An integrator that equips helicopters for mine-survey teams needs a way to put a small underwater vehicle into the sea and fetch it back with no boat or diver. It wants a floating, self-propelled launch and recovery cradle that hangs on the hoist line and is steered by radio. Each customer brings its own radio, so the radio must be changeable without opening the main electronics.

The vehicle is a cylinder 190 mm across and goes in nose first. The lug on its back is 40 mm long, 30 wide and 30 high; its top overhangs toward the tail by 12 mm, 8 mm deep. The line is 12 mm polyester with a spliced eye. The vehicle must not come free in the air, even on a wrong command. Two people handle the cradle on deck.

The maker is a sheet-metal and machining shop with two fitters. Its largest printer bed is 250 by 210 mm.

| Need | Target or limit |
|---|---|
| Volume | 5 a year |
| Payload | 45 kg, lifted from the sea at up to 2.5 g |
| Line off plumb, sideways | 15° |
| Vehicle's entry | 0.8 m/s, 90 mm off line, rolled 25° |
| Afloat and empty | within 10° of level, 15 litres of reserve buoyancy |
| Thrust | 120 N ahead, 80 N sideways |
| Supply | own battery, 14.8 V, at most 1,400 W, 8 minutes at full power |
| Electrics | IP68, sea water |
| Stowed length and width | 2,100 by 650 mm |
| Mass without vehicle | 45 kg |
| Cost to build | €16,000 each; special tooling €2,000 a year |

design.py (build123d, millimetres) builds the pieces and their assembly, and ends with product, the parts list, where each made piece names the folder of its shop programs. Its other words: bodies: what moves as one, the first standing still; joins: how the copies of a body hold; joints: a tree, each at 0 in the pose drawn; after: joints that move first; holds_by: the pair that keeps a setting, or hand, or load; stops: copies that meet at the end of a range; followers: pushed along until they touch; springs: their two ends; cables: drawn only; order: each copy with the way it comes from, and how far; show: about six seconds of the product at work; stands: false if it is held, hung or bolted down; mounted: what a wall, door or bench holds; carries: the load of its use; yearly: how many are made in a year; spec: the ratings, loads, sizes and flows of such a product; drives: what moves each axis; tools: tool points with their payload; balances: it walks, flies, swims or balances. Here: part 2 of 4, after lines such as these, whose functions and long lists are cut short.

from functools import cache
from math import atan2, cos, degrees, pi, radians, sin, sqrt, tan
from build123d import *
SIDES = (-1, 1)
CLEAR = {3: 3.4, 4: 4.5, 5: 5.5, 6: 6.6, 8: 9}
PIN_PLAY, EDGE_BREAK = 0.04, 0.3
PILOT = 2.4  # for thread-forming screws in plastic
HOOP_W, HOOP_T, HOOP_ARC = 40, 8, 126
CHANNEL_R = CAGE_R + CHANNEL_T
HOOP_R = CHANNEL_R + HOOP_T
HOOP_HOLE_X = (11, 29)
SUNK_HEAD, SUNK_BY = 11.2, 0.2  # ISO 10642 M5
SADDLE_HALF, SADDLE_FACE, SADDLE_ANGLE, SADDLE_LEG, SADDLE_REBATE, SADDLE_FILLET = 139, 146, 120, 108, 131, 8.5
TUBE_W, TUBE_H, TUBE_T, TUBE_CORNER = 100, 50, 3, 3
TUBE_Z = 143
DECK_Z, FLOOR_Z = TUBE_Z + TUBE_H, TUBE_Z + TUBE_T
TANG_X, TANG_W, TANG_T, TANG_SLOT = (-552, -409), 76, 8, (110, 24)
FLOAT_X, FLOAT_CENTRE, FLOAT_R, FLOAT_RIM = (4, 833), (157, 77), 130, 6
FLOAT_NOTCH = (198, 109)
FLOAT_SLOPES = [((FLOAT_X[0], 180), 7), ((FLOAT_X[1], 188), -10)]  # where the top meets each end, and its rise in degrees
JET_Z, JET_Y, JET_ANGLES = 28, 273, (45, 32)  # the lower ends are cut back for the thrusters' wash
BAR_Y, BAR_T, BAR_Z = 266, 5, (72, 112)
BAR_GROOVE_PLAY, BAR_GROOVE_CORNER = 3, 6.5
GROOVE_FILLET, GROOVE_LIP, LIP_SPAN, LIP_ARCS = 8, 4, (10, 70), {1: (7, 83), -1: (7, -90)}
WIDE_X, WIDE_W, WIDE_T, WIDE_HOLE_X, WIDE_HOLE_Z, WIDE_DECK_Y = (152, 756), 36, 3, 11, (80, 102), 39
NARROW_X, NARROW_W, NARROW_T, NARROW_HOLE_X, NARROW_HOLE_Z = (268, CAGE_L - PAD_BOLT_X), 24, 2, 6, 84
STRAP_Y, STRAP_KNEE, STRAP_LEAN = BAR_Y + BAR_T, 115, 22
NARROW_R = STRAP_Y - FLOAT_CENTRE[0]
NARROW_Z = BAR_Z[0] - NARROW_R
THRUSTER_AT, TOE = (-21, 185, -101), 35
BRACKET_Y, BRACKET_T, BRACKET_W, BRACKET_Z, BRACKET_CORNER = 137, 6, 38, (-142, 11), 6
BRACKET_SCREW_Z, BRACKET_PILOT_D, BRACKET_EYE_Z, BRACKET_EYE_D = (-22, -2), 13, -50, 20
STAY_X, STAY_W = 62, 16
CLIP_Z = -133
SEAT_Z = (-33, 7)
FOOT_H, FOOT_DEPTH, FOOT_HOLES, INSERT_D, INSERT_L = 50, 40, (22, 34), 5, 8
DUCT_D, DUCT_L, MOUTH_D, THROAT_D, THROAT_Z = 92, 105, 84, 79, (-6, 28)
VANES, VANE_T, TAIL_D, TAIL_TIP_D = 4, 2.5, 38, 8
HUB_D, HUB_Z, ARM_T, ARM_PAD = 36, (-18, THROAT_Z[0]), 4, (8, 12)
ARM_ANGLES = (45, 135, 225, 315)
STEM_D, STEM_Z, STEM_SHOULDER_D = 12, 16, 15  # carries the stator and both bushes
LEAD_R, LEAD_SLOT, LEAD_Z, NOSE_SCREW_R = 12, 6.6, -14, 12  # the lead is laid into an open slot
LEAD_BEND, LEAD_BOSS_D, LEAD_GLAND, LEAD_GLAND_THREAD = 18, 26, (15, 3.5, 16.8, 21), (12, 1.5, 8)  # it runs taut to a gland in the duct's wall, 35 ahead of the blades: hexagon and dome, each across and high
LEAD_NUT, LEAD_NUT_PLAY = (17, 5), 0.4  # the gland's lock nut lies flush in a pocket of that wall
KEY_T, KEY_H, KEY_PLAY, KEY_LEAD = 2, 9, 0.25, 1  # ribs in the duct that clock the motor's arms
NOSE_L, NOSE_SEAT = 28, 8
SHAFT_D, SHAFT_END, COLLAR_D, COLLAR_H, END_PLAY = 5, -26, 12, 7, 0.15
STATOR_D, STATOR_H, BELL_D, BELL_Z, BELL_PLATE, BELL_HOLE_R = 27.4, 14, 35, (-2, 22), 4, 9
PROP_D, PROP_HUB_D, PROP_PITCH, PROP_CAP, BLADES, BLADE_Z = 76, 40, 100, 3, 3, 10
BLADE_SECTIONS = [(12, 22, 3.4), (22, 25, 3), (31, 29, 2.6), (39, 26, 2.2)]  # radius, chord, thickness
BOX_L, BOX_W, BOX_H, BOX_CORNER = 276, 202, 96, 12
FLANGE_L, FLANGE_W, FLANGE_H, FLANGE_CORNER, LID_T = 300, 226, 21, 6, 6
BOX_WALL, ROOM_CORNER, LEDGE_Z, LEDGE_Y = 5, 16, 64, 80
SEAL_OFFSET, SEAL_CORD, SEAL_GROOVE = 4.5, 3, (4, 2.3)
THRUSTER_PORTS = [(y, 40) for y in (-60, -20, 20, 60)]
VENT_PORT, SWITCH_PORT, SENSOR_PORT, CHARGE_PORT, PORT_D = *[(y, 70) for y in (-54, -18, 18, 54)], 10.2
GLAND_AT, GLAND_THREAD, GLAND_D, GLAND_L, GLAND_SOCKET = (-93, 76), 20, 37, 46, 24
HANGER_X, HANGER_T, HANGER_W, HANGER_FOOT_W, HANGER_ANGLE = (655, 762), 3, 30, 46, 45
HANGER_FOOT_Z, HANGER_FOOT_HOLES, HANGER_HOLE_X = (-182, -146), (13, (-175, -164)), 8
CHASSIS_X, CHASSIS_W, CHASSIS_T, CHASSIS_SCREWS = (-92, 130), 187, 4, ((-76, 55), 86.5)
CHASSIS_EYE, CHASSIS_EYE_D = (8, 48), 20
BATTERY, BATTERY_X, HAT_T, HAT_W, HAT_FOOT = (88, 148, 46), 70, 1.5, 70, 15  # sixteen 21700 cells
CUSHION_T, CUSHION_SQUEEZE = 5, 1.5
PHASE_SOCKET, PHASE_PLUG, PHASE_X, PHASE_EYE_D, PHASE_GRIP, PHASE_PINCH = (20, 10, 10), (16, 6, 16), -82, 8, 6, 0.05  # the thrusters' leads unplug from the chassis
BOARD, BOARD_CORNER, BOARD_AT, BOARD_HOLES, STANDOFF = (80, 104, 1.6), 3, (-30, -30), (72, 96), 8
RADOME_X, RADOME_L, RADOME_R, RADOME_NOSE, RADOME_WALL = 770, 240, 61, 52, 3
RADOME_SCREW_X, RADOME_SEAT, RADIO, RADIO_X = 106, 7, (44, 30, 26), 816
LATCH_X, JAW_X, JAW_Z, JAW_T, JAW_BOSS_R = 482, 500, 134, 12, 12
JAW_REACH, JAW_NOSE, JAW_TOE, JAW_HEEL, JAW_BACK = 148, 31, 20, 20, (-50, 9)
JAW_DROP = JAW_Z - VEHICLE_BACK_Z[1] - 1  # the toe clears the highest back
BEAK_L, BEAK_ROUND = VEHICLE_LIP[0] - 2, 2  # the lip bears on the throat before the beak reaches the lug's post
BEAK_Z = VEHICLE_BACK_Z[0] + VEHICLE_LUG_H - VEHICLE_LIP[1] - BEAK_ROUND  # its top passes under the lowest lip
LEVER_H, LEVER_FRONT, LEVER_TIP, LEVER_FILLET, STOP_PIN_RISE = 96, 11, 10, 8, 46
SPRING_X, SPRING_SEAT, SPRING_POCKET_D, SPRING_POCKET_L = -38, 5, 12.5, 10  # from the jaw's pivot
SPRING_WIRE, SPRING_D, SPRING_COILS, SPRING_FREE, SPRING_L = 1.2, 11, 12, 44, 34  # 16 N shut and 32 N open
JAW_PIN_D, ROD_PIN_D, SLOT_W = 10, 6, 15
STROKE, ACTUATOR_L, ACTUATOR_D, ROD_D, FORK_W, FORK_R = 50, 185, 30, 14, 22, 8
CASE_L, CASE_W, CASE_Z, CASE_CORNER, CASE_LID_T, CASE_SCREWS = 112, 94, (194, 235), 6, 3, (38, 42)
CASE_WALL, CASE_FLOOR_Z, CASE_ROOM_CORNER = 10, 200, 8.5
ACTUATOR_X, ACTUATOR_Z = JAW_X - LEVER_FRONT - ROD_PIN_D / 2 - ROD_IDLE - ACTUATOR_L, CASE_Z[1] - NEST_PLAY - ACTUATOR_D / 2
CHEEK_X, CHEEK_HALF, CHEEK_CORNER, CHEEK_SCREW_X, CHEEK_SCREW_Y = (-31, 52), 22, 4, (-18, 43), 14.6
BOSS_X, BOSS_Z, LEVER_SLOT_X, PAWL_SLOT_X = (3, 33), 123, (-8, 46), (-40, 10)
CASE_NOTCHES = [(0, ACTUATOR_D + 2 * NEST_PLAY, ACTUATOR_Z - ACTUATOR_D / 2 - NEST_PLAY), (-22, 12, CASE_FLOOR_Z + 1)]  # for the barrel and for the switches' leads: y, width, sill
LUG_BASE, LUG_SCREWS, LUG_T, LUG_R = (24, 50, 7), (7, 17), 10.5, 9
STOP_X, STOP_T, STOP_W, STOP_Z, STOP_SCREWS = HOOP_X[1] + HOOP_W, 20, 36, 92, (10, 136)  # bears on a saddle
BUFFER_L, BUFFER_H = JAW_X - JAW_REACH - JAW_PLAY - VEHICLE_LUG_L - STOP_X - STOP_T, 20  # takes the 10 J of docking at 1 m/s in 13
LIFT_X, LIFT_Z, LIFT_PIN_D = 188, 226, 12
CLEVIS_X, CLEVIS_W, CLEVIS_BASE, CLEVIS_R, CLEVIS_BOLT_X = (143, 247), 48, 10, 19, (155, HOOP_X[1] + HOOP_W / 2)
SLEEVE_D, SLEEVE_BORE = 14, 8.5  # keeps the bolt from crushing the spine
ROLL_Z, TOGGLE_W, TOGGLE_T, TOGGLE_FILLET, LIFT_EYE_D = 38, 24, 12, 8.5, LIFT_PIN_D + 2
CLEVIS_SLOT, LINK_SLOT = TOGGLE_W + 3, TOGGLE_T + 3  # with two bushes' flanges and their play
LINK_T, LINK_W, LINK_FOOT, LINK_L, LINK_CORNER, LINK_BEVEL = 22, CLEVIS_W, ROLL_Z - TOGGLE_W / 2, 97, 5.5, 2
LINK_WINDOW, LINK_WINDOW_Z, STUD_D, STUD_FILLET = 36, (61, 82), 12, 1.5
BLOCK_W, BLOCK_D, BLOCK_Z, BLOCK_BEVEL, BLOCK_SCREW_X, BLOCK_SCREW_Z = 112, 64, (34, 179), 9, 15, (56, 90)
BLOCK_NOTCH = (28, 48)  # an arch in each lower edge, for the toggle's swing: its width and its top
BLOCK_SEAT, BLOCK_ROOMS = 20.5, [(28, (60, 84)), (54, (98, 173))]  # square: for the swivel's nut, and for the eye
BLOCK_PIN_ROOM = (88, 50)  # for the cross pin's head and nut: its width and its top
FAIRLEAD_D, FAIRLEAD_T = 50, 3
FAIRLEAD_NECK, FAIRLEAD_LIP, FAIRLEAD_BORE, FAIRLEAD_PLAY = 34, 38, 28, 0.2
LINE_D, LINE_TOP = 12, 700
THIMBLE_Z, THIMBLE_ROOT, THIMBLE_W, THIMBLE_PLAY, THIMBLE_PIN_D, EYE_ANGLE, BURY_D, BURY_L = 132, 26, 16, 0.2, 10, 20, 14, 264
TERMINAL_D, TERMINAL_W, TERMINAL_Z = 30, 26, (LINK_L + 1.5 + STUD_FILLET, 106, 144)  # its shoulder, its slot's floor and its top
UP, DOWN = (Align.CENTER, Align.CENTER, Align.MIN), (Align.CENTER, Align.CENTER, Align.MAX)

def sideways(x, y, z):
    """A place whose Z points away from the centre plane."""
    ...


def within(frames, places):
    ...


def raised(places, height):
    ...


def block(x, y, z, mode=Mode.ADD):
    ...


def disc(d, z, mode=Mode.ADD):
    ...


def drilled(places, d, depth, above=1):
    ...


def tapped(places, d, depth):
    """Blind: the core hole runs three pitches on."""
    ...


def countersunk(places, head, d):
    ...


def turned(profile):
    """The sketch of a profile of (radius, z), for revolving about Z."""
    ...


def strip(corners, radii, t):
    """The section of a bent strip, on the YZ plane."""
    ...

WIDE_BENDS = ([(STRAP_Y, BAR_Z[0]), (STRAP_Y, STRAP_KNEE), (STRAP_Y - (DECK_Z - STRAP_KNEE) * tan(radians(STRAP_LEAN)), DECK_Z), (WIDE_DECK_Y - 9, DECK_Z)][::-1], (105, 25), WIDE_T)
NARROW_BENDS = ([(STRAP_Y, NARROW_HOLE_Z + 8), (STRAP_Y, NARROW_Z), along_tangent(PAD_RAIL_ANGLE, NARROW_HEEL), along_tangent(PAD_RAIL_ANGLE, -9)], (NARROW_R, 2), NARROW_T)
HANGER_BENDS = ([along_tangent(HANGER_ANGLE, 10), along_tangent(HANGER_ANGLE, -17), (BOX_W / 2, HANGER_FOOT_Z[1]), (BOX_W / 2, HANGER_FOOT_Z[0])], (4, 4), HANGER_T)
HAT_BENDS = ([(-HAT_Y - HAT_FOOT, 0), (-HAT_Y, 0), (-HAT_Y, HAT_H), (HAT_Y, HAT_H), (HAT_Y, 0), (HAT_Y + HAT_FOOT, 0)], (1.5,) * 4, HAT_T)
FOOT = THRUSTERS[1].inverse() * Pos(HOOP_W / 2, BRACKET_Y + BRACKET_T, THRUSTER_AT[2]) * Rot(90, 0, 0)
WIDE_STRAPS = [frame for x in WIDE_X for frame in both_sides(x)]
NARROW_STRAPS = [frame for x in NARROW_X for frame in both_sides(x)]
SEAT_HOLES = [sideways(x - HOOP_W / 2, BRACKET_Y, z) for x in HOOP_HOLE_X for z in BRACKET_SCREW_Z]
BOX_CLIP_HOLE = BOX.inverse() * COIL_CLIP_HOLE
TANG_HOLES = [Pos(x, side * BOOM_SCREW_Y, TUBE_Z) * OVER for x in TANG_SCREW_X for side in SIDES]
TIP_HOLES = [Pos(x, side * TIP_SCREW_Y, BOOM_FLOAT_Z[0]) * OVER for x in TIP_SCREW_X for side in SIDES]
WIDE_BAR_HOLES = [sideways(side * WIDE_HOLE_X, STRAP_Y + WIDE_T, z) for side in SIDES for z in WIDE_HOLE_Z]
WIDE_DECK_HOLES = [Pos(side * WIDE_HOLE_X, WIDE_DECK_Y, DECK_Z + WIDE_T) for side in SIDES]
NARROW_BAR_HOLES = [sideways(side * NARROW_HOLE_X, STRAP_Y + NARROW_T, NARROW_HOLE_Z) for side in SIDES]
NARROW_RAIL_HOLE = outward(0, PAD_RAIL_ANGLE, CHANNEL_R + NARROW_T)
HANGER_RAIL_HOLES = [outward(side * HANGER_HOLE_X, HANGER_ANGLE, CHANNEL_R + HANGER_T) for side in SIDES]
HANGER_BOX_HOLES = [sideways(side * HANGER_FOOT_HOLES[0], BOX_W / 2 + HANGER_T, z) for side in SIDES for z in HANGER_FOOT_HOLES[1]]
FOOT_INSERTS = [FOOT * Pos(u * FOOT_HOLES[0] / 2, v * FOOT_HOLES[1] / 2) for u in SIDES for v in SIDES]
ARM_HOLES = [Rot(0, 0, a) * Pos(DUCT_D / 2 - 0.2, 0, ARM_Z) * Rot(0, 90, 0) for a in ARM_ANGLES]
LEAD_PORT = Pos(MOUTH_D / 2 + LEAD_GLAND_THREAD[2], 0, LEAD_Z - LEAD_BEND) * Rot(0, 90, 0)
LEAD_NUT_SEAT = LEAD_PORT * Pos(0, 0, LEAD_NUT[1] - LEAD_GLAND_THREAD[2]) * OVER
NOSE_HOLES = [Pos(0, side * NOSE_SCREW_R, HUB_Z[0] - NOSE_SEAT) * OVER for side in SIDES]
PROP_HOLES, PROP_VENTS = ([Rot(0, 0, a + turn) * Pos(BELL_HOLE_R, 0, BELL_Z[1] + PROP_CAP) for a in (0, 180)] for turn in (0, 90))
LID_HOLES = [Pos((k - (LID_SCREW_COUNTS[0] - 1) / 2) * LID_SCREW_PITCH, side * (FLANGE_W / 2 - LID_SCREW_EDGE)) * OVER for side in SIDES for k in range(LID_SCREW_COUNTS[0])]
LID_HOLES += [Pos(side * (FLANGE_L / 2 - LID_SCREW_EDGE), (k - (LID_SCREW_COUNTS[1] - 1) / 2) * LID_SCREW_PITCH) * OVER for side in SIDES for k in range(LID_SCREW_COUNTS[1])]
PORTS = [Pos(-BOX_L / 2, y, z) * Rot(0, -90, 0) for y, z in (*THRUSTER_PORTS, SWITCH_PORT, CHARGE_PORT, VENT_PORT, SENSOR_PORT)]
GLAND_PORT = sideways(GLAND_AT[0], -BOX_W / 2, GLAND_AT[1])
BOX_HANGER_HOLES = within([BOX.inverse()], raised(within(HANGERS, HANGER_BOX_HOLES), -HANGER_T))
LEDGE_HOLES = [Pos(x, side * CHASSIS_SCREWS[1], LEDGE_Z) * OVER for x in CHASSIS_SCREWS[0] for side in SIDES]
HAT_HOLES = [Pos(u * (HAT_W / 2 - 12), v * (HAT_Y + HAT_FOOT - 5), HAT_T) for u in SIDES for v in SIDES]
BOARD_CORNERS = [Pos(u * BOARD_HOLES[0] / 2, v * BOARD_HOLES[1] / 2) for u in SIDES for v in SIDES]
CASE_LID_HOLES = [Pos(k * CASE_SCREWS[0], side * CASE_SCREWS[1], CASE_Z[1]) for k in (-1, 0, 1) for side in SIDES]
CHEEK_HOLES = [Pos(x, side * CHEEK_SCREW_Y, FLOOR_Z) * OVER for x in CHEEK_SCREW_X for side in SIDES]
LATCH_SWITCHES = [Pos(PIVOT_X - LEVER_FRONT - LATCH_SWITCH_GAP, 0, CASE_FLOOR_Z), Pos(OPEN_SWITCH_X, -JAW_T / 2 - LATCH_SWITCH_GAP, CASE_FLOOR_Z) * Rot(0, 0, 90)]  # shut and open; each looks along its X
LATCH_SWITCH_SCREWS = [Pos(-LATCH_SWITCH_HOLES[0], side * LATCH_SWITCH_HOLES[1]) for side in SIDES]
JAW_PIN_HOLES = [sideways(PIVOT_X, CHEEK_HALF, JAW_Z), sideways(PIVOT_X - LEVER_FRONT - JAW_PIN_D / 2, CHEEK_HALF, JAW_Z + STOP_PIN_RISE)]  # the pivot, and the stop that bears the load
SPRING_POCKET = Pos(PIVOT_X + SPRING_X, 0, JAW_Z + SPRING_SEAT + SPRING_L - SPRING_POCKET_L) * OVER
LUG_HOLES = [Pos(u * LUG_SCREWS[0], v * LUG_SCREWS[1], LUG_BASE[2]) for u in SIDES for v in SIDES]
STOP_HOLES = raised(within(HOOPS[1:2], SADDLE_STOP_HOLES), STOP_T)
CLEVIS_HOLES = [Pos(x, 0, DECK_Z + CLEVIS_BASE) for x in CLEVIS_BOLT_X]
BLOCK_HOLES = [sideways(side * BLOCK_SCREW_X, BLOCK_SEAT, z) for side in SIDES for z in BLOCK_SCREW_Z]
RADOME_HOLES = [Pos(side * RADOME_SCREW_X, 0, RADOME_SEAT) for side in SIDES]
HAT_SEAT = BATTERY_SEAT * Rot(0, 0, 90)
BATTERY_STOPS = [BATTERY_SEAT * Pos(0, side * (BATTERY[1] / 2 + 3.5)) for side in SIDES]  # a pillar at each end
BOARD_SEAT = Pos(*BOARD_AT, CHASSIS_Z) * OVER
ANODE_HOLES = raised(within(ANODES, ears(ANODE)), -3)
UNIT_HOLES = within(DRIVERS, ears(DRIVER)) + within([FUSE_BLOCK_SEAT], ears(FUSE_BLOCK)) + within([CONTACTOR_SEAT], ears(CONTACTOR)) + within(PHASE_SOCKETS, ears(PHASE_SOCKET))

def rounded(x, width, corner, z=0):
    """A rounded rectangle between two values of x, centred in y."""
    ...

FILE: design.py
TANG_THREADS = [(d, [Pos(p.position.X, p.position.Y, TANG_T) for p in places]) for d, places in ((6, TANG_HOLES), (5, TIP_HOLES))]


def make_tip_tang():
    with BuildPart() as tang:
        with BuildSketch():
            with Locations((sum(TANG_X) / 2, 0)):
                RectangleRounded(TANG_X[1] - TANG_X[0], TANG_W, 8)
                SlotOverall(*TANG_SLOT, mode=Mode.SUBTRACT)
        extrude(amount=TANG_T)
        for d, places in TANG_THREADS:
            drilled(places, d, TANG_T)
    return tang.part


# Floats
BAR_X = (WIDE_X[0] - WIDE_W / 2, WIDE_X[1] + WIDE_W / 2)
BAR_GROOVE_X = (BAR_X[0] - GROOVE_FILLET - GROOVE_LIP - BAR_GROOVE_CORNER, BAR_X[1] + GROOVE_FILLET + GROOVE_LIP + BAR_GROOVE_CORNER)
BAR_GROOVE_Z = (BAR_Z[0] - BAR_GROOVE_PLAY, BAR_Z[1] + BAR_GROOVE_PLAY)
GROOVES = [(x, WIDE_W, 1) for x in WIDE_X] + [(x, NARROW_W, -1) for x in NARROW_X]  # middle, strap's width, upward or downward


def groove_floor(way):
    """Corners and radii of the line on which a strap bears, from the bar round to the cage."""
    if way > 0:
        return [(STRAP_Y, sum(BAR_Z) / 2), *WIDE_BENDS[0][2:0:-1], (SADDLE_HALF - 10, DECK_Z)], WIDE_BENDS[1][::-1]
    return [(STRAP_Y, sum(BAR_Z) / 2), (STRAP_Y, NARROW_Z), (SADDLE_HALF - 10, NARROW_Z)], (NARROW_R,)


def groove(width, way):
    corners, radii = groove_floor(way)
    with BuildPart(mode=Mode.PRIVATE) as cut:
        extrude(strip(corners[::-way], radii[::-way], 40), width / 2 + GROOVE_FILLET, both=True)
        on_floor = lambda e: max(sqrt((p.Y - FLOAT_CENTRE[0]) ** 2 + (p.Z - FLOAT_CENTRE[1]) ** 2) for p in (e @ 0, e @ 1)) < FLOAT_R
        fillet([e for e in cut.edges() if on_floor(e) and abs((e % 0).X) < 0.5], GROOVE_FILLET)
    return cut.part


def lips(width, way):
    """What the rounding of a groove's two lips takes away."""
    half, rim = width / 2 + GROOVE_FILLET, FLOAT_R - GROOVE_LIP
    with BuildPart(mode=Mode.PRIVATE) as cut:
        with BuildSketch(Plane(Pos(0, *FLOAT_CENTRE) * Rot(LIP_ARCS[way][0], 0, 0))):
            with BuildLine():
                for side in SIDES:
                    lip = CenterArc((side * (half + GROOVE_LIP), rim), GROOVE_LIP, 90 + side * LIP_SPAN[0], side * (LIP_SPAN[1] - LIP_SPAN[0]))
                    foot = JernArc(lip @ 1, lip % 1, GROOVE_FILLET, -side * LIP_SPAN[1] / 2) @ 1
                    Line(foot, (0, foot.Y))
                    Polyline(lip @ 0, lip @ 0 - (lip % 0) * 6, (0, FLOAT_R + 2))
            make_face()
        revolve(axis=Axis((0, *FLOAT_CENTRE), (way, 0, 0)), revolution_arc=abs(LIP_ARCS[way][1] - LIP_ARCS[way][0]))
        if way < 0:  # on over the flat underside
            extrude(cut.faces().sort_by(Axis.Y)[0], FLOAT_CENTRE[0] - SADDLE_HALF)
    return cut.part


def bar_groove():
    with BuildSketch(Plane.XZ.offset(-BAR_Y)) as outline:
        with Locations((sum(BAR_GROOVE_X) / 2, sum(BAR_GROOVE_Z) / 2)):
            RectangleRounded(BAR_GROOVE_X[1] - BAR_GROOVE_X[0], BAR_GROOVE_Z[1] - BAR_GROOVE_Z[0], BAR_GROOVE_CORNER)
    return outline.sketch


@cache
def make_far_float():
    y, z = FLOAT_CENTRE
    with BuildPart() as body:
        with BuildSketch(Plane.YZ.offset(FLOAT_X[0])):
            with BuildLine():
                belly = CenterArc(FLOAT_CENTRE, FLOAT_R, -90, 90 + degrees(atan2(sqrt(FLOAT_R ** 2 - (FLOAT_NOTCH[0] - y) ** 2), FLOAT_NOTCH[0] - y)))
                Polyline(belly @ 1, FLOAT_NOTCH, (SADDLE_HALF, FLOAT_NOTCH[1]), (SADDLE_HALF, z - FLOAT_R), belly @ 0)
            make_face()
        extrude(amount=FLOAT_X[1] - FLOAT_X[0], dir=(1, 0, 0))
        fillet(body.edges().filter_by(GeomType.CIRCLE), FLOAT_RIM)
        for x, width, way in GROOVES:
            with Locations((x, 0, 0)):
                add(groove(width, way), mode=Mode.SUBTRACT)
                add(lips(width, way), mode=Mode.SUBTRACT)
        extrude(bar_groove(), 30, dir=(0, 1, 0), mode=Mode.SUBTRACT)
        for ((x, top), rise), angle, way in zip(FLOAT_SLOPES, JET_ANGLES, (1, -1)):
            with Locations(Pos(x, y, top) * Rot(0, -rise, 0)):
                Box(500, 300, 60, align=UP, mode=Mode.SUBTRACT)
            with Locations(Pos(x, JET_Y, JET_Z) * Rot(0, 0, way * angle) * Pos(-way * 100, 0, 0)):
                Box(200, 500, 100, align=DOWN, mode=Mode.SUBTRACT)
    return body.part


def make_near_float():
    with BuildPart() as body:
        add(mirror(make_far_float(), Plane.XZ, mode=Mode.PRIVATE))
    return body.part


BAR_HOLES = [Pos(p.position.X, p.position.Z, BAR_T / 2) for p in within(WIDE_STRAPS[1::2], WIDE_BAR_HOLES) + within(NARROW_STRAPS[1::2], NARROW_BAR_HOLES)]


def make_float_bar():
    with BuildPart() as bar:
        block(BAR_X, BAR_Z, (-BAR_T / 2, BAR_T / 2))
        fillet(bar.edges().filter_by(Axis.Z), 2)
        drilled(BAR_HOLES, 4, BAR_T)
    return bar.part


def make_wide_strap():
    with BuildPart() as strap:
        extrude(strip(*WIDE_BENDS), WIDE_W / 2, both=True)
        drilled(WIDE_BAR_HOLES, CLEAR[4], WIDE_T + 1)
        drilled(WIDE_DECK_HOLES, CLEAR[3], WIDE_T + 1)
    return strap.part


def make_narrow_strap():
    with BuildPart() as strap:
        extrude(strip(*NARROW_BENDS), NARROW_W / 2, both=True)
        drilled(NARROW_BAR_HOLES, CLEAR[4], NARROW_T + 1)
        drilled([NARROW_RAIL_HOLE], CLEAR[5], NARROW_T + 1)
    return strap.part


# Thrusters
BRACKET_CLIP_HOLE = Pos(HOOP_W / 2, CLIP_Z, BRACKET_T / 2)
BRACKET_HOLES = [
    (CLEAR[5], [Pos(x, z, BRACKET_T / 2) for x, z in [(STAY_X, 0), *[(x, z) for x in HOOP_HOLE_X for z in BRACKET_SCREW_Z]]]),
    (CLEAR[4], [Pos(HOOP_W / 2 + u * FOOT_HOLES[0] / 2, THRUSTER_AT[2] + v * FOOT_HOLES[1] / 2, BRACKET_T / 2) for u in SIDES for v in SIDES]),
]


def make_thruster_bracket():
    front, aft = (HOOP_W - BRACKET_W) / 2, (HOOP_W + BRACKET_W) / 2
    (low, high), stay = BRACKET_Z, STAY_X + STAY_W / 2 + 1
    with BuildPart() as bracket:
        with BuildSketch() as outline:
            Polygon((front, low), (aft, low), (aft, -STAY_W / 2), (stay, -STAY_W / 2), (stay, high), (front, high), align=None)
            fillet(outline.vertices(), BRACKET_CORNER)
            with Locations((HOOP_W / 2, BRACKET_EYE_Z), (HOOP_W / 2, THRUSTER_AT[2])):
                Circle(BRACKET_EYE_D / 2, mode=Mode.SUBTRACT)
            with Locations((HOOP_W / 2, sum(BRACKET_SCREW_Z) / 2)):
                Circle(BRACKET_PILOT_D / 2, mode=Mode.SUBTRACT)
        extrude(amount=BRACKET_T / 2, both=True)
        for d, places in [*BRACKET_HOLES, (6, [BRACKET_CLIP_HOLE])]:
            drilled(places, d, BRACKET_T)
    return bracket.part


def make_bracket_seat():
    with BuildPart() as seat:
        block((-BRACKET_W / 2, BRACKET_W / 2), (CHANNEL_R, BRACKET_Y), SEAT_Z)
        with Locations(sideways(0, BRACKET_Y, sum(BRACKET_SCREW_Z) / 2)):  # pilot for the bracket
            Cylinder(BRACKET_PILOT_D / 2 - 0.2, BRACKET_T, align=UP)
        Cylinder(HOOP_R, HOOP_W, rotation=(0, 90, 0), mode=Mode.SUBTRACT)
        drilled(SEAT_HOLES, CLEAR[5], 12)
    return seat.part


def make_duct():
    end, outer, mouth, throat = DUCT_L / 2, DUCT_D / 2, MOUTH_D / 2, THROAT_D / 2
    with BuildPart() as duct:
        Cylinder(outer, DUCT_L)
        chamfer(duct.edges().filter_by(GeomType.CIRCLE), 0.8)
        with Locations(FOOT):
            Box(BRACKET_W, FOOT_H, FOOT_DEPTH, align=DOWN)
        with Locations(LEAD_PORT):
            Cylinder(LEAD_BOSS_D / 2, LEAD_GLAND_THREAD[2], align=DOWN)
        revolve(turned([(0, -end), (mouth + 0.8, -end), (mouth, -end + 3), (mouth, THROAT_Z[0]), (throat, THROAT_Z[0]), (throat, THROAT_Z[1]), (mouth, end), (0, end)]), mode=Mode.SUBTRACT)
        with BuildSketch(Plane.XZ):  # tail cone
            with BuildLine():
                flank = TangentArc((TAIL_D / 2, THROAT_Z[1]), (TAIL_TIP_D / 2, end), tangent=(-0.35, 1))
                Polyline(flank @ 1, (0, end), (0, THROAT_Z[1]), flank @ 0)
            make_face()
        revolve()
        with Locations((0, 0, end)), PolarLocations(outer / 2 - 0.5, VANES, ARM_ANGLES[0]):
            Box(outer - 3, VANE_T, end - THROAT_Z[1], align=DOWN)
        near, foot = ARM_PAD[0] / 2 + KEY_PLAY, THROAT_Z[0]
        with BuildSketch(*[Plane.YZ.rotated((0, 0, a)).offset(throat) for a in ARM_ANGLES]):
            Polygon((near, foot), (near, foot - KEY_H + KEY_LEAD), (near + KEY_LEAD, foot - KEY_H), (near + KEY_T, foot - KEY_H), (near + KEY_T, foot), align=None)
            mirror(about=Plane.YZ)
        extrude(amount=mouth - throat + 1)
        drilled(FOOT_INSERTS, INSERT_D, INSERT_L + 2)
        drilled([LEAD_PORT], LEAD_GLAND_THREAD[0] + LEAD_NUT_PLAY, LEAD_GLAND_THREAD[2])
        add(LEAD_NUT_SEAT * hexagon(LEAD_NUT[0] + LEAD_NUT_PLAY, (0, 2 * LEAD_NUT[1])), mode=Mode.SUBTRACT)
        drilled(ARM_HOLES, CLEAR[3], 6)
        countersunk(ARM_HOLES, 6, CLEAR[3])
    return duct.part


BUSH_SEAT_D = SHAFT_D + 2


def lead_slot(z, depth):
    with BuildSketch(Plane.XY.offset(z), mode=Mode.PRIVATE) as slot:
        with Locations((LEAD_R + HUB_D / 4, 0)):
            SlotCenterToCenter(HUB_D / 2, LEAD_SLOT)
    extrude(slot.sketch, -depth, mode=Mode.SUBTRACT)


def make_motor_base():
    reach = MOUTH_D / 2 - 0.2
    with BuildPart() as base:
        with BuildSketch(Plane.XY.offset(HUB_Z[0])):
            with PolarLocations(reach / 2, len(ARM_ANGLES), ARM_ANGLES[0]):
                Rectangle(reach, ARM_T)
            with PolarLocations(reach - ARM_PAD[1] / 2, len(ARM_ANGLES), ARM_ANGLES[0]):
                RectangleRounded(ARM_PAD[1] + 4, ARM_PAD[0], 3)
            Circle(reach, mode=Mode.INTERSECT)
            Circle(HUB_D / 2)
        extrude(amount=HUB_Z[1] - HUB_Z[0])
        disc(STEM_SHOULDER_D, (HUB_Z[1], 0))
        disc(STEM_D, (0, STEM_Z))
        chamfer(base.edges().sort_by(Axis.Z)[-1], 0.5)
        disc(BUSH_SEAT_D, (HUB_Z[0], STEM_Z), Mode.SUBTRACT)
        drilled(ARM_HOLES, PILOT, 15)
        drilled(NOSE_HOLES, PILOT, NOSE_SEAT + HUB_Z[1] - HUB_Z[0])
        lead_slot(HUB_Z[1], HUB_Z[1] - HUB_Z[0])
    return base.part


def make_nose_cone():
    with BuildPart() as nose:
        with BuildSketch(Plane.XZ):
            with BuildLine():
                flank = Spline((HUB_D / 2, HUB_Z[0]), (HUB_D / 3, HUB_Z[0] - 0.72 * NOSE_L), (0, HUB_Z[0] - NOSE_L), tangents=[(0, -1), (-1, 0)])
                Polyline(flank @ 1, (0, SHAFT_END - 10), (COLLAR_D / 2 + 1, SHAFT_END - 2), (COLLAR_D / 2 + 1, HUB_Z[0]), flank @ 0)
            make_face()
        revolve()
        disc(3, (HUB_Z[0] - NOSE_L, SHAFT_END), Mode.SUBTRACT)  # drain
        drilled(NOSE_HOLES, CLEAR[3], NOSE_SEAT)
        lead_slot(HUB_Z[0], NOSE_L)
        with BuildSketch(Plane.XY.offset(HUB_Z[0] - NOSE_SEAT)):  # room for the screws' heads
            with Locations(*[(0, side * (NOSE_SCREW_R + 5)) for side in SIDES]):
                SlotCenterToCenter(10, 6.5, rotation=90)
        extrude(amount=-NOSE_L, mode=Mode.SUBTRACT)
    return nose.part


def propeller(hand):
    with BuildPart(mode=Mode.PRIVATE) as blade:
        for r, chord, thick in BLADE_SECTIONS:
            with BuildSketch(Plane.YZ.offset(r)):
                with Locations((0, BLADE_Z)):
                    SlotOverall(chord, thick, rotation=hand * degrees(atan2(PROP_PITCH, 2 * pi * r)))
        loft()
        Cylinder(PROP_D / 2, DUCT_L, mode=Mode.INTERSECT)
    with BuildPart() as wheel:
        disc(PROP_HUB_D, (BELL_Z[0], BELL_Z[1] + PROP_CAP))
        with PolarLocations(0, BLADES, 20):
            add(blade.part)
        disc(BELL_D + 0.4, BELL_Z, Mode.SUBTRACT)
        drilled(PROP_HOLES, CLEAR[3], PROP_CAP)
        drilled(PROP_VENTS, 5, PROP_CAP)
    return wheel.part


def make_right_propeller():
    return propeller(1)


def make_left_propeller():
    return propeller(-1)


COLLAR_HOLE = Pos(COLLAR_D / 2, 0, COLLAR_H / 2) * Rot(0, 90, 0)


def make_shaft_collar():
    with BuildPart() as collar:
        disc(COLLAR_D, (0, COLLAR_H))
        chamfer(collar.edges().filter_by(GeomType.CIRCLE), EDGE_BREAK)
        disc(SHAFT_D, (0, COLLAR_H), Mode.SUBTRACT)
        drilled([COLLAR_HOLE], 3, COLLAR_D / 2 - 1)
    return collar.part


# Electronics box
ROOM_L, ROOM_W = BOX_L - 2 * BOX_WALL, BOX_W - 2 * BOX_WALL


def seal_line(grown, z=0):
    by = SEAL_OFFSET + grown
    return rounded((-ROOM_L / 2 - by, ROOM_L / 2 + by), ROOM_W + 2 * by, ROOM_CORNER + by, z)


def make_box():
    with BuildPart() as box:
        extrude(rounded((-FLANGE_L / 2, FLANGE_L / 2), FLANGE_W, FLANGE_CORNER), FLANGE_H)
        extrude(rounded((-BOX_L / 2, BOX_L / 2), BOX_W, BOX_CORNER), BOX_H)
        extrude(rounded((-ROOM_L / 2, ROOM_L / 2), ROOM_W, ROOM_CORNER), LEDGE_Z, mode=Mode.SUBTRACT)
        extrude(rounded((-ROOM_L / 2, ROOM_L / 2), 2 * LEDGE_Y, ROOM_CORNER), BOX_H - BOX_WALL, mode=Mode.SUBTRACT)
        extrude(seal_line(SEAL_GROOVE[0] / 2) - seal_line(-SEAL_GROOVE[0] / 2), SEAL_GROOVE[1], mode=Mode.SUBTRACT)
        tapped(LID_HOLES, 4, 12)
        tapped(LEDGE_HOLES, 4, 9)
        tapped(BOX_HANGER_HOLES + ANODE_HOLES, 4, 11)
        tapped([BOX_CLIP_HOLE], 5, 9)
        drilled(PORTS, PORT_D, BOX_WALL + 1)
        drilled([GLAND_PORT], GLAND_THREAD, BOX_W / 2 - LEDGE_Y + 1)
    return box.part


def make_box_lid():
    with BuildPart() as lid:
        extrude(rounded((-FLANGE_L / 2, FLANGE_L / 2), FLANGE_W, FLANGE_CORNER), -LID_T)
        drilled(raised(LID_HOLES, LID_T), CLEAR[4], LID_T)
    return lid.part


HANGER_TAPER_Z = (-160, -153)


def make_box_hanger():
    with BuildPart() as hanger:
        extrude(strip(*HANGER_BENDS), HANGER_FOOT_W / 2, both=True)
        with BuildSketch(Plane.XZ):  # wide only at the foot
            half = [(HANGER_FOOT_W / 2, HANGER_FOOT_Z[0]), (HANGER_FOOT_W / 2, HANGER_TAPER_Z[0]), (HANGER_W / 2, HANGER_TAPER_Z[1]), (HANGER_W / 2, 0)]
            Polygon(*half, *[(-x, z) for x, z in half[::-1]], align=None)
        extrude(amount=-BOX_W, mode=Mode.INTERSECT)
        drilled(HANGER_RAIL_HOLES, CLEAR[5], HANGER_T + 1)
        drilled(HANGER_BOX_HOLES, CLEAR[4], HANGER_T + 1)
    return hanger.part


CHASSIS_THREADS = [Pos(p.position.X, p.position.Y, CHASSIS_T) for p in UNIT_HOLES + within([HAT_SEAT], HAT_HOLES) + within([BOARD_SEAT], BOARD_CORNERS) + BATTERY_STOPS]


def make_chassis():
    with BuildPart() as chassis:
        extrude(rounded(CHASSIS_X, CHASSIS_W, ROOM_CORNER - 1), CHASSIS_T)
        drilled([Pos(p.position.X, p.position.Y, CHASSIS_T) for p in LEDGE_HOLES], CLEAR[4], CHASSIS_T)
        drilled([Pos(*CHASSIS_EYE, CHASSIS_T)], CHASSIS_EYE_D, CHASSIS_T)
        drilled([Pos(PHASE_X, y, CHASSIS_T) for y, _ in THRUSTER_PORTS], PHASE_EYE_D, CHASSIS_T)
        drilled(CHASSIS_THREADS, 3, CHASSIS_T)
    return chassis.part


def make_battery_strap():
    with BuildPart() as strap:
        extrude(strip(*HAT_BENDS), HAT_W / 2, both=True)
        drilled(HAT_HOLES, CLEAR[3], HAT_T)
    return strap.part


def make_battery_cushion():
    with BuildPart() as cushion:
        extrude(rounded((-BATTERY[0] / 2, BATTERY[0] / 2), BATTERY[1], 5), CUSHION_T)
    return cushion.part


def make_controller_board():
    with BuildPart() as board:
        extrude(rounded((-BOARD[0] / 2, BOARD[0] / 2), BOARD[1], BOARD_CORNER), BOARD[2])
        drilled(raised(BOARD_CORNERS, BOARD[2]), 3.2, BOARD[2])
    return board.part


def radome_profile(wall):
    """A nose of RADOME_NOSE that blends into a long arc over the crown."""
    centre, nose, crown = RADOME_L / 2 - RADOME_NOSE, RADOME_NOSE - wall, RADOME_R - wall
    drop = (centre ** 2 - (RADOME_R - RADOME_NOSE) ** 2) / (2 * (RADOME_R - RADOME_NOSE))
    blend = degrees(atan2(drop, centre))
    with BuildSketch() as profile:
        with BuildLine():
            ends = [CenterArc((side * centre, 0), nose, 90 - side * 90, side * blend) for side in SIDES]
            ThreePointArc(ends[0] @ 1, (0, crown), ends[1] @ 1)
            Line(ends[0] @ 0, ends[1] @ 0)
        make_face()
    return profile.sketch


def make_radome():
    with BuildPart(mode=Mode.PRIVATE) as room:
        revolve(radome_profile(RADOME_WALL), Axis.X, 180)
        Box(2 * RADOME_SCREW_X - 14, 2 * RADOME_R, 2 * RADOME_R, mode=Mode.INTERSECT)  # the ends stay solid for the screws
    with BuildPart() as dome:
        revolve(radome_profile(0), Axis.X, 180)
        add(room.part, mode=Mode.SUBTRACT)
        with Locations((WIDE_X[1] - RADOME_X, 0)):  # the straps pass under the rim
            Box(WIDE_W + 2, 3 * RADOME_R, 2 * WIDE_T + 2, mode=Mode.SUBTRACT)
        drilled(RADOME_HOLES, CLEAR[3], RADOME_SEAT)
        drilled(RADOME_HOLES, 8.5, 0, above=RADOME_R)
    return dome.part

# Latch
def make_latch_housing():
    with BuildPart() as housing:
        extrude(rounded((-CASE_L / 2, CASE_L / 2), CASE_W, CASE_CORNER, CASE_Z[0]), CASE_Z[1] - CASE_Z[0])
        extrude(rounded(CHEEK_X, 2 * CHEEK_HALF, CHEEK_CORNER, FLOOR_Z), CASE_Z[0] - FLOOR_Z)
        extrude(rounded(BOSS_X, 2 * CHEEK_HALF, CHEEK_CORNER, BOSS_Z), FLOOR_Z - BOSS_Z)
        extrude(rounded((CASE_WALL - CASE_L / 2, CASE_L / 2 - CASE_WALL), CASE_W - 2 * CASE_WALL, CASE_ROOM_CORNER, CASE_FLOOR_Z), CASE_Z[1] - CASE_FLOOR_Z, mode=Mode.SUBTRACT)
        for x, top in ((LEVER_SLOT_X, CASE_FLOOR_Z), (PAWL_SLOT_X, SPRING_POCKET.position.Z)):
            extrude(rounded(x, SLOT_W, 6, BOSS_Z), top - BOSS_Z, mode=Mode.SUBTRACT)
        for (y, width, z), side in zip(CASE_NOTCHES, SIDES):
            block((side * CASE_L / 2, side * CASE_L / 4), (y - width / 2, y + width / 2), (z, CASE_Z[1]), Mode.SUBTRACT)
        drilled([SPRING_POCKET], SPRING_POCKET_D, SPRING_POCKET_L)
        drilled(JAW_PIN_HOLES, JAW_PIN_D, 2 * CHEEK_HALF)
        tapped(CASE_LID_HOLES, 4, 9)
        tapped(CHEEK_HOLES, 5, 12)
        tapped(within(LATCH_SWITCHES, LATCH_SWITCH_SCREWS), 3, CASE_FLOOR_Z - CASE_Z[0])
    return housing.part


def make_latch_lid():
    with BuildPart() as lid:
        extrude(rounded((-CASE_L / 2, CASE_L / 2), CASE_W, CASE_CORNER), CASE_LID_T)
        drilled(raised(CASE_LID_HOLES, CASE_LID_T - CASE_Z[1]), CLEAR[4], CASE_LID_T)
    return lid.part


JAW_EYE, JAW_EYE_D = Pos(0, 0, JAW_T / 2), JAW_PIN_D + 2


def make_jaw():
    heel, neck, toe = (JAW_BOSS_R + 1, -JAW_BOSS_R), (-LEVER_FRONT, JAW_BACK[1]), (JAW_TOE - JAW_REACH, -JAW_DROP)
    throat, tip = (BEAK_L - JAW_REACH, BEAK_Z - JAW_Z), (-JAW_REACH, BEAK_Z - JAW_Z)
    with BuildPart() as jaw:
        with BuildSketch() as outline:
            Polygon((-JAW_REACH, -JAW_DROP), toe, (-JAW_HEEL, -JAW_BOSS_R), heel, (LEVER_TIP - LEVER_FRONT, LEVER_H), (-LEVER_FRONT, LEVER_H),
                    neck, JAW_BACK, (throat[0], JAW_NOSE - JAW_DROP), throat, tip, align=None)
            for corner, r in ((heel, JAW_BOSS_R), (neck, LEVER_FILLET), (toe, JAW_HEEL), (throat, BEAK_ROUND), (tip, BEAK_ROUND / 2)):
                fillet(outline.vertices().sort_by_distance(corner)[0], r)
            with Locations((SPRING_X, SPRING_SEAT + JAW_BACK[1])):  # the spring's seat
                RectangleRounded(SPRING_POCKET_D, 2 * JAW_BACK[1], 0.7, mode=Mode.SUBTRACT)
        extrude(amount=JAW_T / 2, both=True)
        drilled([JAW_EYE], JAW_EYE_D, JAW_T)
    return jaw.part


def make_jaw_spring():
    return ring(SPRING_D - 2 * SPRING_WIRE, SPRING_D, (0, SPRING_L))


def pin_profile(d, grip, groove, clip):
    """Head on z = 0; the groove takes an E-clip just beyond the grip."""
    r, start = (d - PIN_PLAY) / 2, -grip - 0.2
    end = start - clip - 0.1
    return [(0, 2), (r + 1.7, 2), (r + 2, 1.7), (r + 2, 0), (r, 0), (r, start), (groove / 2, start), (groove / 2, end), (r, end), (r, end - 1.1), (r - 0.4, end - 1.5), (0, end - 1.5)]


JAW_PIN, ROD_PIN = (JAW_PIN_D, 2 * CHEEK_HALF, 8, 1), (ROD_PIN_D, FORK_W, 5, 0.7)


def make_jaw_pin():
    with BuildPart() as pin:
        revolve(turned(pin_profile(*JAW_PIN)))
    return pin.part


def make_actuator_pin():
    with BuildPart() as pin:
        revolve(turned(pin_profile(*ROD_PIN)))
    return pin.part


LUG_PIN_HOLE, LUG_EYE_D = sideways(0, LUG_T / 2, ACTUATOR_Z - DECK_Z), ROD_PIN_D + 2  # plastic bushes keep the bronze pin off the aluminium


def make_actuator_lug():
    with BuildPart() as lug:
        Box(*LUG_BASE, align=UP)
        with BuildSketch(Plane.XZ):
            Rectangle(2 * LUG_R, ACTUATOR_Z - DECK_Z, align=(Align.CENTER, Align.MIN))
            with Locations((0, ACTUATOR_Z - DECK_Z)):
                Circle(LUG_R)
        extrude(amount=LUG_T / 2, both=True)
        drilled([LUG_PIN_HOLE], LUG_EYE_D, LUG_T)
        drilled(LUG_HOLES, CLEAR[3], LUG_BASE[2])
    return lug.part


def make_end_stop():
    with BuildPart() as stop:
        block((STOP_X, STOP_X + STOP_T), (-STOP_W / 2, STOP_W / 2), (STOP_Z, TUBE_Z))
        drilled(STOP_HOLES, CLEAR[6], STOP_T)
    return stop.part


def make_buffer():
    with BuildPart() as buffer:
        extrude(rounded((0, BUFFER_L), STOP_W, 3), BUFFER_H)
    return buffer.part


# Lift point
LIFT_PIN_HOLE = sideways(LIFT_X, CLEVIS_W / 2, LIFT_Z)


def make_lift_clevis():
    base = DECK_Z + CLEVIS_BASE
    with BuildPart() as clevis:
        with BuildSketch(Plane.XZ):
            with BuildLine():
                crown = CenterArc((LIFT_X, LIFT_Z), CLEVIS_R, 48, 90)
                Polyline(crown @ 1, (CLEVIS_X[0], base), (CLEVIS_X[0], DECK_Z), (CLEVIS_X[1], DECK_Z), (CLEVIS_X[1], base), crown @ 0)
            make_face()
        extrude(amount=CLEVIS_W / 2, both=True)
        block(CLEVIS_X, (-CLEVIS_SLOT / 2, CLEVIS_SLOT / 2), (base, LIFT_Z + CLEVIS_R), Mode.SUBTRACT)
        drilled([LIFT_PIN_HOLE], LIFT_PIN_D, CLEVIS_W)
        drilled(CLEVIS_HOLES, CLEAR[8], CLEVIS_BASE)
    return clevis.part


PIN_FLOAT = 0.3  # a pin's grip is longer than its fork, so that the nut tightens on the shoulder and doesn't bend the fork
# Shouldered pins for a lock nut: diameter, grip, thread and its length, relief and its width, head and its height
LIFT_PIN = (LIFT_PIN_D, CLEVIS_W + PIN_FLOAT, (10, 17), (7.7, 3), (18, 6))
THIMBLE_PIN = (THIMBLE_PIN_D, TERMINAL_W + PIN_FLOAT, (8, 12), (6, 2.5), (16, 6))


def tommy_hole(head):
    """Holds the pin while its nut is tightened: its place and diameter."""
    return Pos(head[0] / 2, 0, head[1] / 2) * Rot(0, 90, 0), head[1] / 2


def shouldered_pin(d, grip, thread, relief, head):
    r, crest, root, rim = (d - PIN_PLAY) / 2, thread[0] / 2, relief[0] / 2, head[0] / 2
    neck, end, (hole, hole_d) = -grip - relief[1], -grip - thread[1], tommy_hole(head)
    with BuildPart() as pin:
        revolve(turned([(0, head[1]), (rim, head[1]), (rim, 0), (r, 0), (r, EDGE_BREAK - grip), (r - EDGE_BREAK, -grip), (root, -grip),
                        (root, neck), (crest, neck), (crest, end + 1), (crest - 1, end), (0, end)]))
        drilled([hole], hole_d, 2 * rim + 1)
    return pin.part


def make_lift_pin():
    return shouldered_pin(*LIFT_PIN)


def make_thimble_pin():
    return shouldered_pin(*THIMBLE_PIN)


def make_crush_sleeve():
    with BuildPart() as sleeve:
        disc(SLEEVE_D, (0, TUBE_H))
        chamfer(sleeve.edges().filter_by(GeomType.CIRCLE), EDGE_BREAK)
        disc(SLEEVE_BORE, (0, TUBE_H), Mode.SUBTRACT)
    return sleeve.part


def across(x):
    """A place on the cross pin's axis whose Z points away from the toggle."""
    return Pos(x, 0, ROLL_Z) * Rot(0, 90 if x > 0 else -90, 0)


TOGGLE_EYES = [sideways(0, TOGGLE_W / 2, 0), across(TOGGLE_T / 2)]


def toggle_flank():
    with BuildSketch(Plane.XZ) as flank:
        Circle(TOGGLE_W / 2)
        Rectangle(TOGGLE_T, ROLL_Z + TOGGLE_W / 2, align=(Align.CENTER, Align.MIN))
        fillet([v for v in flank.vertices() if 0 < v.Y < ROLL_Z], TOGGLE_FILLET)
    return flank.sketch


def make_toggle():
    with BuildPart() as toggle:
        extrude(toggle_flank(), TOGGLE_W / 2, both=True)
        with BuildSketch(Plane.YZ):  # rounded about the cross pin
            with Locations((0, ROLL_Z)):
                Rectangle(2 * TOGGLE_W, TOGGLE_W, align=(Align.CENTER, Align.MIN))
                Circle(TOGGLE_W / 2, mode=Mode.SUBTRACT)
        extrude(amount=TOGGLE_T, both=True, mode=Mode.SUBTRACT)
        drilled(TOGGLE_EYES, LIFT_EYE_D, TOGGLE_W)
    return toggle.part


LINK_HOLES = [sideways(u * BLOCK_SCREW_X, v * LINK_T / 2, z) for v in SIDES for u in SIDES for z in BLOCK_SCREW_Z]
LINK_PIN_HOLE, LINK_STUD_HOLE, LINK_THREAD = across(-LINK_W / 2), Pos(0, 0, LINK_L), 9


def link_openings():
    """The fork's slot, which runs out below, and the window for the swivel's nut."""
    openings = []
    for width, z in ((LINK_SLOT, (LINK_FOOT - 2 * LINK_CORNER, ROLL_Z + TOGGLE_W / 2 + 4)), (LINK_WINDOW, LINK_WINDOW_Z)):
        with BuildSketch(Plane.XZ) as opening:
            with Locations((0, sum(z) / 2)):
                RectangleRounded(width, z[1] - z[0], LINK_CORNER)
        openings.append(opening.sketch)
    return openings


def link_outline():
    with BuildSketch(Plane.XZ) as outline:
        with Locations((0, LINK_FOOT)):
            Rectangle(LINK_W, LINK_L - LINK_FOOT, align=(Align.CENTER, Align.MIN))
        chamfer(outline.vertices().group_by(Axis.Y)[-1], LINK_BEVEL)
    return outline.sketch


def make_lift_link():
    with BuildPart() as link:
        extrude(link_outline(), LINK_T / 2, both=True)
        for opening in link_openings():
            extrude(opening, LINK_T, both=True, mode=Mode.SUBTRACT)
        drilled([LINK_PIN_HOLE], LIFT_PIN_D, LINK_W)
        tapped(LINK_HOLES, 5, LINK_THREAD)
        drilled([LINK_STUD_HOLE], STUD_D + 2, LINK_L - LINK_WINDOW_Z[1] + 1)
    return link.part


BLOCK_THROAT = (FAIRLEAD_NECK + 2 * FAIRLEAD_PLAY, (BLOCK_Z[1] - 20, BLOCK_Z[1] + 10))
BLOCK_POCKETS = [  # width, depth, ends
    *[(width, depth, (BLOCK_Z[0] - 10, top)) for (width, top), depth in (((LINK_W + 0.6, LINK_L + 7), LINK_T / 2), (BLOCK_PIN_ROOM, LINK_T / 2), (BLOCK_NOTCH, BLOCK_D / 2 + 0.5))],
    *[(width, width / 2, z) for width, z in (*BLOCK_ROOMS, BLOCK_THROAT)],
]


def block_pocket(width, z):
    with BuildSketch(Plane.XZ) as outline:
        with Locations((0, sum(z) / 2)):
            RectangleRounded(width, z[1] - z[0], 6.5)
    return outline.sketch


def make_block_half():
    with BuildPart() as half:
        block((-BLOCK_W / 2, BLOCK_W / 2), (0, BLOCK_D / 2), BLOCK_Z)
        chamfer(half.edges().filter_by(Axis.Z).group_by(Axis.Y)[-1], BLOCK_BEVEL)
        for width, depth, z in BLOCK_POCKETS:
            extrude(block_pocket(width, z), depth, dir=(0, 1, 0), mode=Mode.SUBTRACT)
        drilled(BLOCK_HOLES, CLEAR[5], BLOCK_SEAT)
        drilled(BLOCK_HOLES, 10, 0, above=BLOCK_D)
    return half.part


FAIRLEAD_GROOVE = (BLOCK_ROOMS[-1][1][1] - BLOCK_Z[1] - FAIRLEAD_PLAY, 0)


def make_fairlead():
    """Its groove lies in the block's throat; the line bears on it, and not on the halves' edges."""
    bore, neck, lip, rim, (low, high) = FAIRLEAD_BORE / 2, FAIRLEAD_NECK / 2, FAIRLEAD_LIP / 2, FAIRLEAD_D / 2, FAIRLEAD_GROOVE
    with BuildPart() as fairlead:
        revolve(turned([(bore, low - FAIRLEAD_T), (lip, low - FAIRLEAD_T), (lip, low), (neck, low), (neck, high), (rim, high), (rim, FAIRLEAD_T), (bore + FAIRLEAD_T, FAIRLEAD_T), (bore, high)]))
    return fairlead.part


EYE_R = (THIMBLE_ROOT + LINE_D) / 2


def make_thimble():
    with BuildPart() as thimble:
        Cylinder(EYE_R, THIMBLE_W)
        Torus(EYE_R + THIMBLE_PLAY, LINE_D / 2 + THIMBLE_PLAY, mode=Mode.SUBTRACT)
        Cylinder(THIMBLE_PIN_D / 2, THIMBLE_W, mode=Mode.SUBTRACT)
    return thimble.part


CASTLE_NUT, SWIVEL_PIN = (18, 10, 15, 3.5), (3, 18)  # DIN 935 M12, and the pin that keeps it from unwinding as the cradle turns
SWIVEL_WASHER = (12.25, 24, 1.5)
STUD_Z = (LINK_WINDOW_Z[0] + 2, LINK_WINDOW_Z[1] - SWIVEL_WASHER[2])  # its end, and the nut's seat under the washer
SWIVEL_PIN_SEAT = sideways(0, -SWIVEL_PIN[1] / 2, STUD_Z[1] - (CASTLE_NUT[1] + CASTLE_NUT[2]) / 2)
THIMBLE_PIN_HOLE, TERMINAL_SLOT = sideways(0, TERMINAL_W / 2, THIMBLE_Z), THIMBLE_W + 2 * THIMBLE_PLAY
STUD_R = (STUD_D - PIN_PLAY) / 2
TERMINAL_PROFILE = [(STUD_R - 1.2, STUD_Z[0]), (STUD_R, STUD_Z[0] + 1.2), (STUD_R, TERMINAL_Z[0]), (TERMINAL_D / 2, TERMINAL_Z[0]), (TERMINAL_D / 2, TERMINAL_Z[2])]


def make_line_terminal():
    shoulder, floor, top = TERMINAL_Z
    with BuildPart() as terminal:
        revolve(turned([(0, STUD_Z[0]), *TERMINAL_PROFILE, (0, top)]))
        chamfer(terminal.edges().sort_by(Axis.Z)[-1], 1)
        fillet(terminal.edges().filter_by(GeomType.CIRCLE).filter_by_position(Axis.Z, shoulder - 0.1, shoulder + 0.1).sort_by(SortBy.RADIUS)[0], STUD_FILLET)
        block((-TERMINAL_D, TERMINAL_D), (-TERMINAL_SLOT / 2, TERMINAL_SLOT / 2), (floor, top), Mode.SUBTRACT)
        for side in SIDES:  # flats for the pin's head and its washer
            block((-TERMINAL_D, TERMINAL_D), (side * TERMINAL_W / 2, side * TERMINAL_D), (2 * THIMBLE_Z - top, top), Mode.SUBTRACT)
        drilled([THIMBLE_PIN_HOLE], THIMBLE_PIN_D, TERMINAL_W + 1)
        drilled([SWIVEL_PIN_SEAT], SWIVEL_PIN[0], SWIVEL_PIN[1])
    return terminal.part


# Bought: fasteners, all stainless
CAP, BUTTON, SUNK = "ISO4762", "ISO7380", "ISO10642"
HEADS = {  # diameter, height, key
    CAP: {3: (5.5, 3, 2.5), 4: (7, 4, 3), 5: (8.5, 5, 4), 6: (10, 6, 5), 8: (13, 8, 6)},
    BUTTON: {3: (5.7, 1.65, 2), 4: (7.6, 2.2, 2.5), 5: (9.5, 2.75, 3), 6: (10.5, 3.3, 4), 8: (14, 4.4, 5)},
    SUNK: {3: (6, 1.5, 2), 5: (SUNK_HEAD, 3.1, 3)},
}
LOCK_NUTS = {5: (8, 4.7, 6.2), 8: (13, 6.8, 9.2), 10: (16, 8.4, 11.4)}  # across flats, hexagon's height, height


@cache
def screw(kind, d, length):
    head, height, key = HEADS[kind][d]
    r, rim, top = d / 2, head / 2, 0 if kind == SUNK else height
    crown = {CAP: [(r, 0), (rim, 0), (rim, 0.9 * top), (0.9 * rim, top)], SUNK: [(r, -height), (rim, 0)],
             BUTTON: [(r, 0), (rim, 0), (rim, 0.15 * top), (0.78 * rim, 0.65 * top), (0.45 * rim, top)]}[kind]
    with BuildPart() as bolt:
        revolve(turned([(0, -length), (0.8 * r, -length), (r, 0.2 * r - length), *crown, (0, top)]))
        add(hexagon(key, (top - 0.55 * height, top)), mode=Mode.SUBTRACT)
    return bolt.part


def hexagon(across, z):
    with BuildPart(mode=Mode.PRIVATE) as prism:
        with BuildSketch(Plane.XY.offset(z[0])):
            RegularPolygon(across / 2, 6, major_radius=False)
        extrude(amount=z[1] - z[0])
    return prism.part


def nut(d, across, height, overall=None):
    with BuildPart() as body:
        add(hexagon(across, (0, height)))
        if overall:
            disc(0.92 * across, (height, overall))
        disc(d, (0, overall or height), Mode.SUBTRACT)
    return body.part


def ring(bore, d, z):
    with BuildPart() as body:
        disc(d, z)
        disc(bore, z, Mode.SUBTRACT)
    return body.part


def bush(bore, d, length, flange):
    with BuildPart() as body:
        revolve(turned([(bore / 2, 1), (flange / 2, 1), (flange / 2, 0), (d / 2, 0), (d / 2, 1.5 - length), (d / 2 - 0.3, 1 - length), (bore / 2, 1 - length)]))
    return body.part


def e_clip(groove, d, t):
    with BuildPart() as clip:
        add(ring(groove, d, (0, t)))
        block((0, d), (-0.41 * groove, 0.41 * groove), (0, t), Mode.SUBTRACT)
    return clip.part


def o_ring(bore, cord):
    with BuildPart() as seal:
        Torus((bore + cord) / 2, cord / 2)
    return seal.part


def make_set_screw():
    with BuildPart() as grub:
        revolve(turned([(0, 0), (1.5, 0), (1.5, -2.6), (1.1, -3), (0, -3)]))
        add(hexagon(1.5, (-1.2, 0)), mode=Mode.SUBTRACT)
    return grub.part


def make_nose_screw():
    with BuildPart() as tapper:
        revolve(turned([(0, -16), (0.3, -16), (1.45, -13.7), (1.45, 0), (2.75, 0), (2.75, 1.4), (1.8, 2.4), (0, 2.4)]))
    return tapper.part


def make_standoff():
    with BuildPart() as standoff:
        add(hexagon(5.5, (0, STANDOFF)))
        disc(3, (-6, 0))
        disc(3, (2, STANDOFF), Mode.SUBTRACT)
    return standoff.part


def grommet(hole, bore, flange, t):
    """A flange outside, a tapered barb inside."""
    r = flange / 2
    with BuildPart() as body:
        revolve(turned([(bore / 2, 2), (r - 0.8, 2), (r, 1.2), (r, 0), (hole / 2, 0), (hole / 2, -t), (hole / 2 + 0.7, -t), (hole / 2 - 0.7, -t - 3), (bore / 2, -t - 3)]))
    return body.part


def p_clip(bore, width, band, lining, hole, reach):
    """Band and lining as one; the screw stands on the origin, and the bundle runs along Y."""
    r = bore / 2 + lining + band
    with BuildPart() as clip:
        with BuildSketch(Plane.XZ):
            with Locations((-reach, r)):
                Circle(r)
            with Locations((-reach, 0)):
                Rectangle(reach + width / 2, 2 * band, align=(Align.MIN, Align.MIN))
            with Locations((-reach, r)):
                Circle(bore / 2, mode=Mode.SUBTRACT)
        extrude(amount=width / 2, both=True)
        disc(hole, (0, 2 * band), Mode.SUBTRACT)
    return clip.part


def bundle(clip):
    return Pos(-clip[5], 0, clip[0] / 2 + clip[2] + clip[3])


# Bought: the thrusters' motors
POLES, MAGNETS, SHAFT_FLAT = 9, 12, 2.1


def make_stator():
    with BuildPart() as stator:
        with BuildSketch():
            with PolarLocations(9.5, POLES):
                Rectangle(9, 5.6)
            Circle(STATOR_D / 2, mode=Mode.INTERSECT)
            Circle(STEM_D / 2 + 2.5)
            Circle(STEM_D / 2 + 0.05, mode=Mode.SUBTRACT)
        extrude(amount=STATOR_H)
        with Locations((LEAD_R, 0, 0)):  # the potted lead
            Cylinder(LEAD_CABLE / 2, -LEAD_Z, align=DOWN)
        add(ring(STATOR_D, BELL_D, (BELL_Z[0], 0)), mode=Mode.SUBTRACT)  # inside the bell it stays clear of the magnets' ends
    return stator.part


def make_rotor():
    plate, r = BELL_Z[1] - BELL_PLATE, (SHAFT_D - PIN_PLAY) / 2
    with BuildPart() as rotor:
        revolve(turned([(0, BELL_Z[1]), (BELL_D / 2, BELL_Z[1]), (BELL_D / 2, BELL_Z[0]), (BELL_D / 2 - 1.5, BELL_Z[0]), (BELL_D / 2 - 1.5, plate), (5, plate),
                        (5, STEM_Z + 1 + END_PLAY), (r, STEM_Z + 1 + END_PLAY), (r, SHAFT_END + 0.4), (r - 0.4, SHAFT_END), (0, SHAFT_END)]))
        with PolarLocations(STATOR_D / 2 + 1.6, MAGNETS):
            Box(2.4, 5.8, STATOR_H, align=UP)
        block((SHAFT_FLAT, SHAFT_D), (-SHAFT_D, SHAFT_D), (SHAFT_END, SHAFT_END + COLLAR_H - 1), Mode.SUBTRACT)
        drilled(PROP_HOLES, 3, PROP_CAP + BELL_PLATE)
        drilled(PROP_VENTS, 5, PROP_CAP + BELL_PLATE)
    return rotor.part


# Bought: the latch's actuator; the origin of both parts is the case's pin, and X runs to the rod's pin
BARREL_X, PISTON_X, PISTON_D, FORK_SLOT = (18, 160), (70, 80), 18, (18, JAW_T + 1)
ROD_SLOT_W = JAW_T + 4  # the rod's fork passes the lever with all the side play of jaw and barrel
ALONG = Rot(0, 90, 0)


def fork(x, way, slot):
    """Its pin at x; its slot opens against the way."""
    with BuildPart(mode=Mode.PRIVATE) as body:
        with BuildSketch(Plane.XZ):
            with Locations((x + way * (FORK_SLOT[0] + 6) / 2, 0)):
                Rectangle(FORK_SLOT[0] + 6, 2 * FORK_R)
            with Locations((x, 0)):
                Circle(FORK_R)
                Circle(ROD_PIN_D / 2, mode=Mode.SUBTRACT)
        extrude(amount=FORK_W / 2, both=True)
        block((x - way * FORK_R, x + way * FORK_SLOT[0]), (-slot / 2, slot / 2), (-FORK_R, FORK_R), Mode.SUBTRACT)
    return body.part


def make_actuator_case():
    (start, end), r, bore = BARREL_X, ACTUATOR_D / 2, PISTON_D / 2 + 0.05
    with BuildPart() as case:
        with Locations(ALONG):
            add(revolve(turned([(0, start), (r - 2, start), (r, start + 2), (r, end - 2), (r - 2, end), (ROD_D / 2 + 0.05, end), (ROD_D / 2 + 0.05, PISTON_X[1] + STROKE),
                                (bore, PISTON_X[1] + STROKE), (bore, PISTON_X[0]), (0, PISTON_X[0])]), mode=Mode.PRIVATE))
        add(fork(0, 1, FORK_SLOT[1]))
    return case.part


def make_actuator_rod():
    end = ACTUATOR_L - FORK_SLOT[0] - 1
    with BuildPart() as rod:
        with Locations(ALONG):
            add(revolve(turned([(0, PISTON_X[0]), (PISTON_D / 2, PISTON_X[0]), (PISTON_D / 2, PISTON_X[1]), (ROD_D / 2, PISTON_X[1]), (ROD_D / 2, end), (0, end)]), mode=Mode.PRIVATE))
        add(fork(ACTUATOR_L, -1, ROD_SLOT_W))
    return rod.part


# Bought: sensors, electrical units and their fittings
PORT_THREAD, PORT_HEAD, PORT_SEAL = (10, 16), (19, 8), (12, 2)
PORT_SOCKET, PORT_PLUG, PORT_CAP_L = (14, 20), (19, 50), 26  # diameter, and height over the box's wall
LEAD_CABLE, TRUNK_CABLE, MAIN_CABLE, FLAT_CABLE = 6, 9, 6.5, 3.5  # the main cables are 10 mm2, in silicone
SENSOR_PLUG, TRUNK_PLUG = (8, 6, 10, 32), (16, 8, 20, 50)  # thread and its length, body and its length
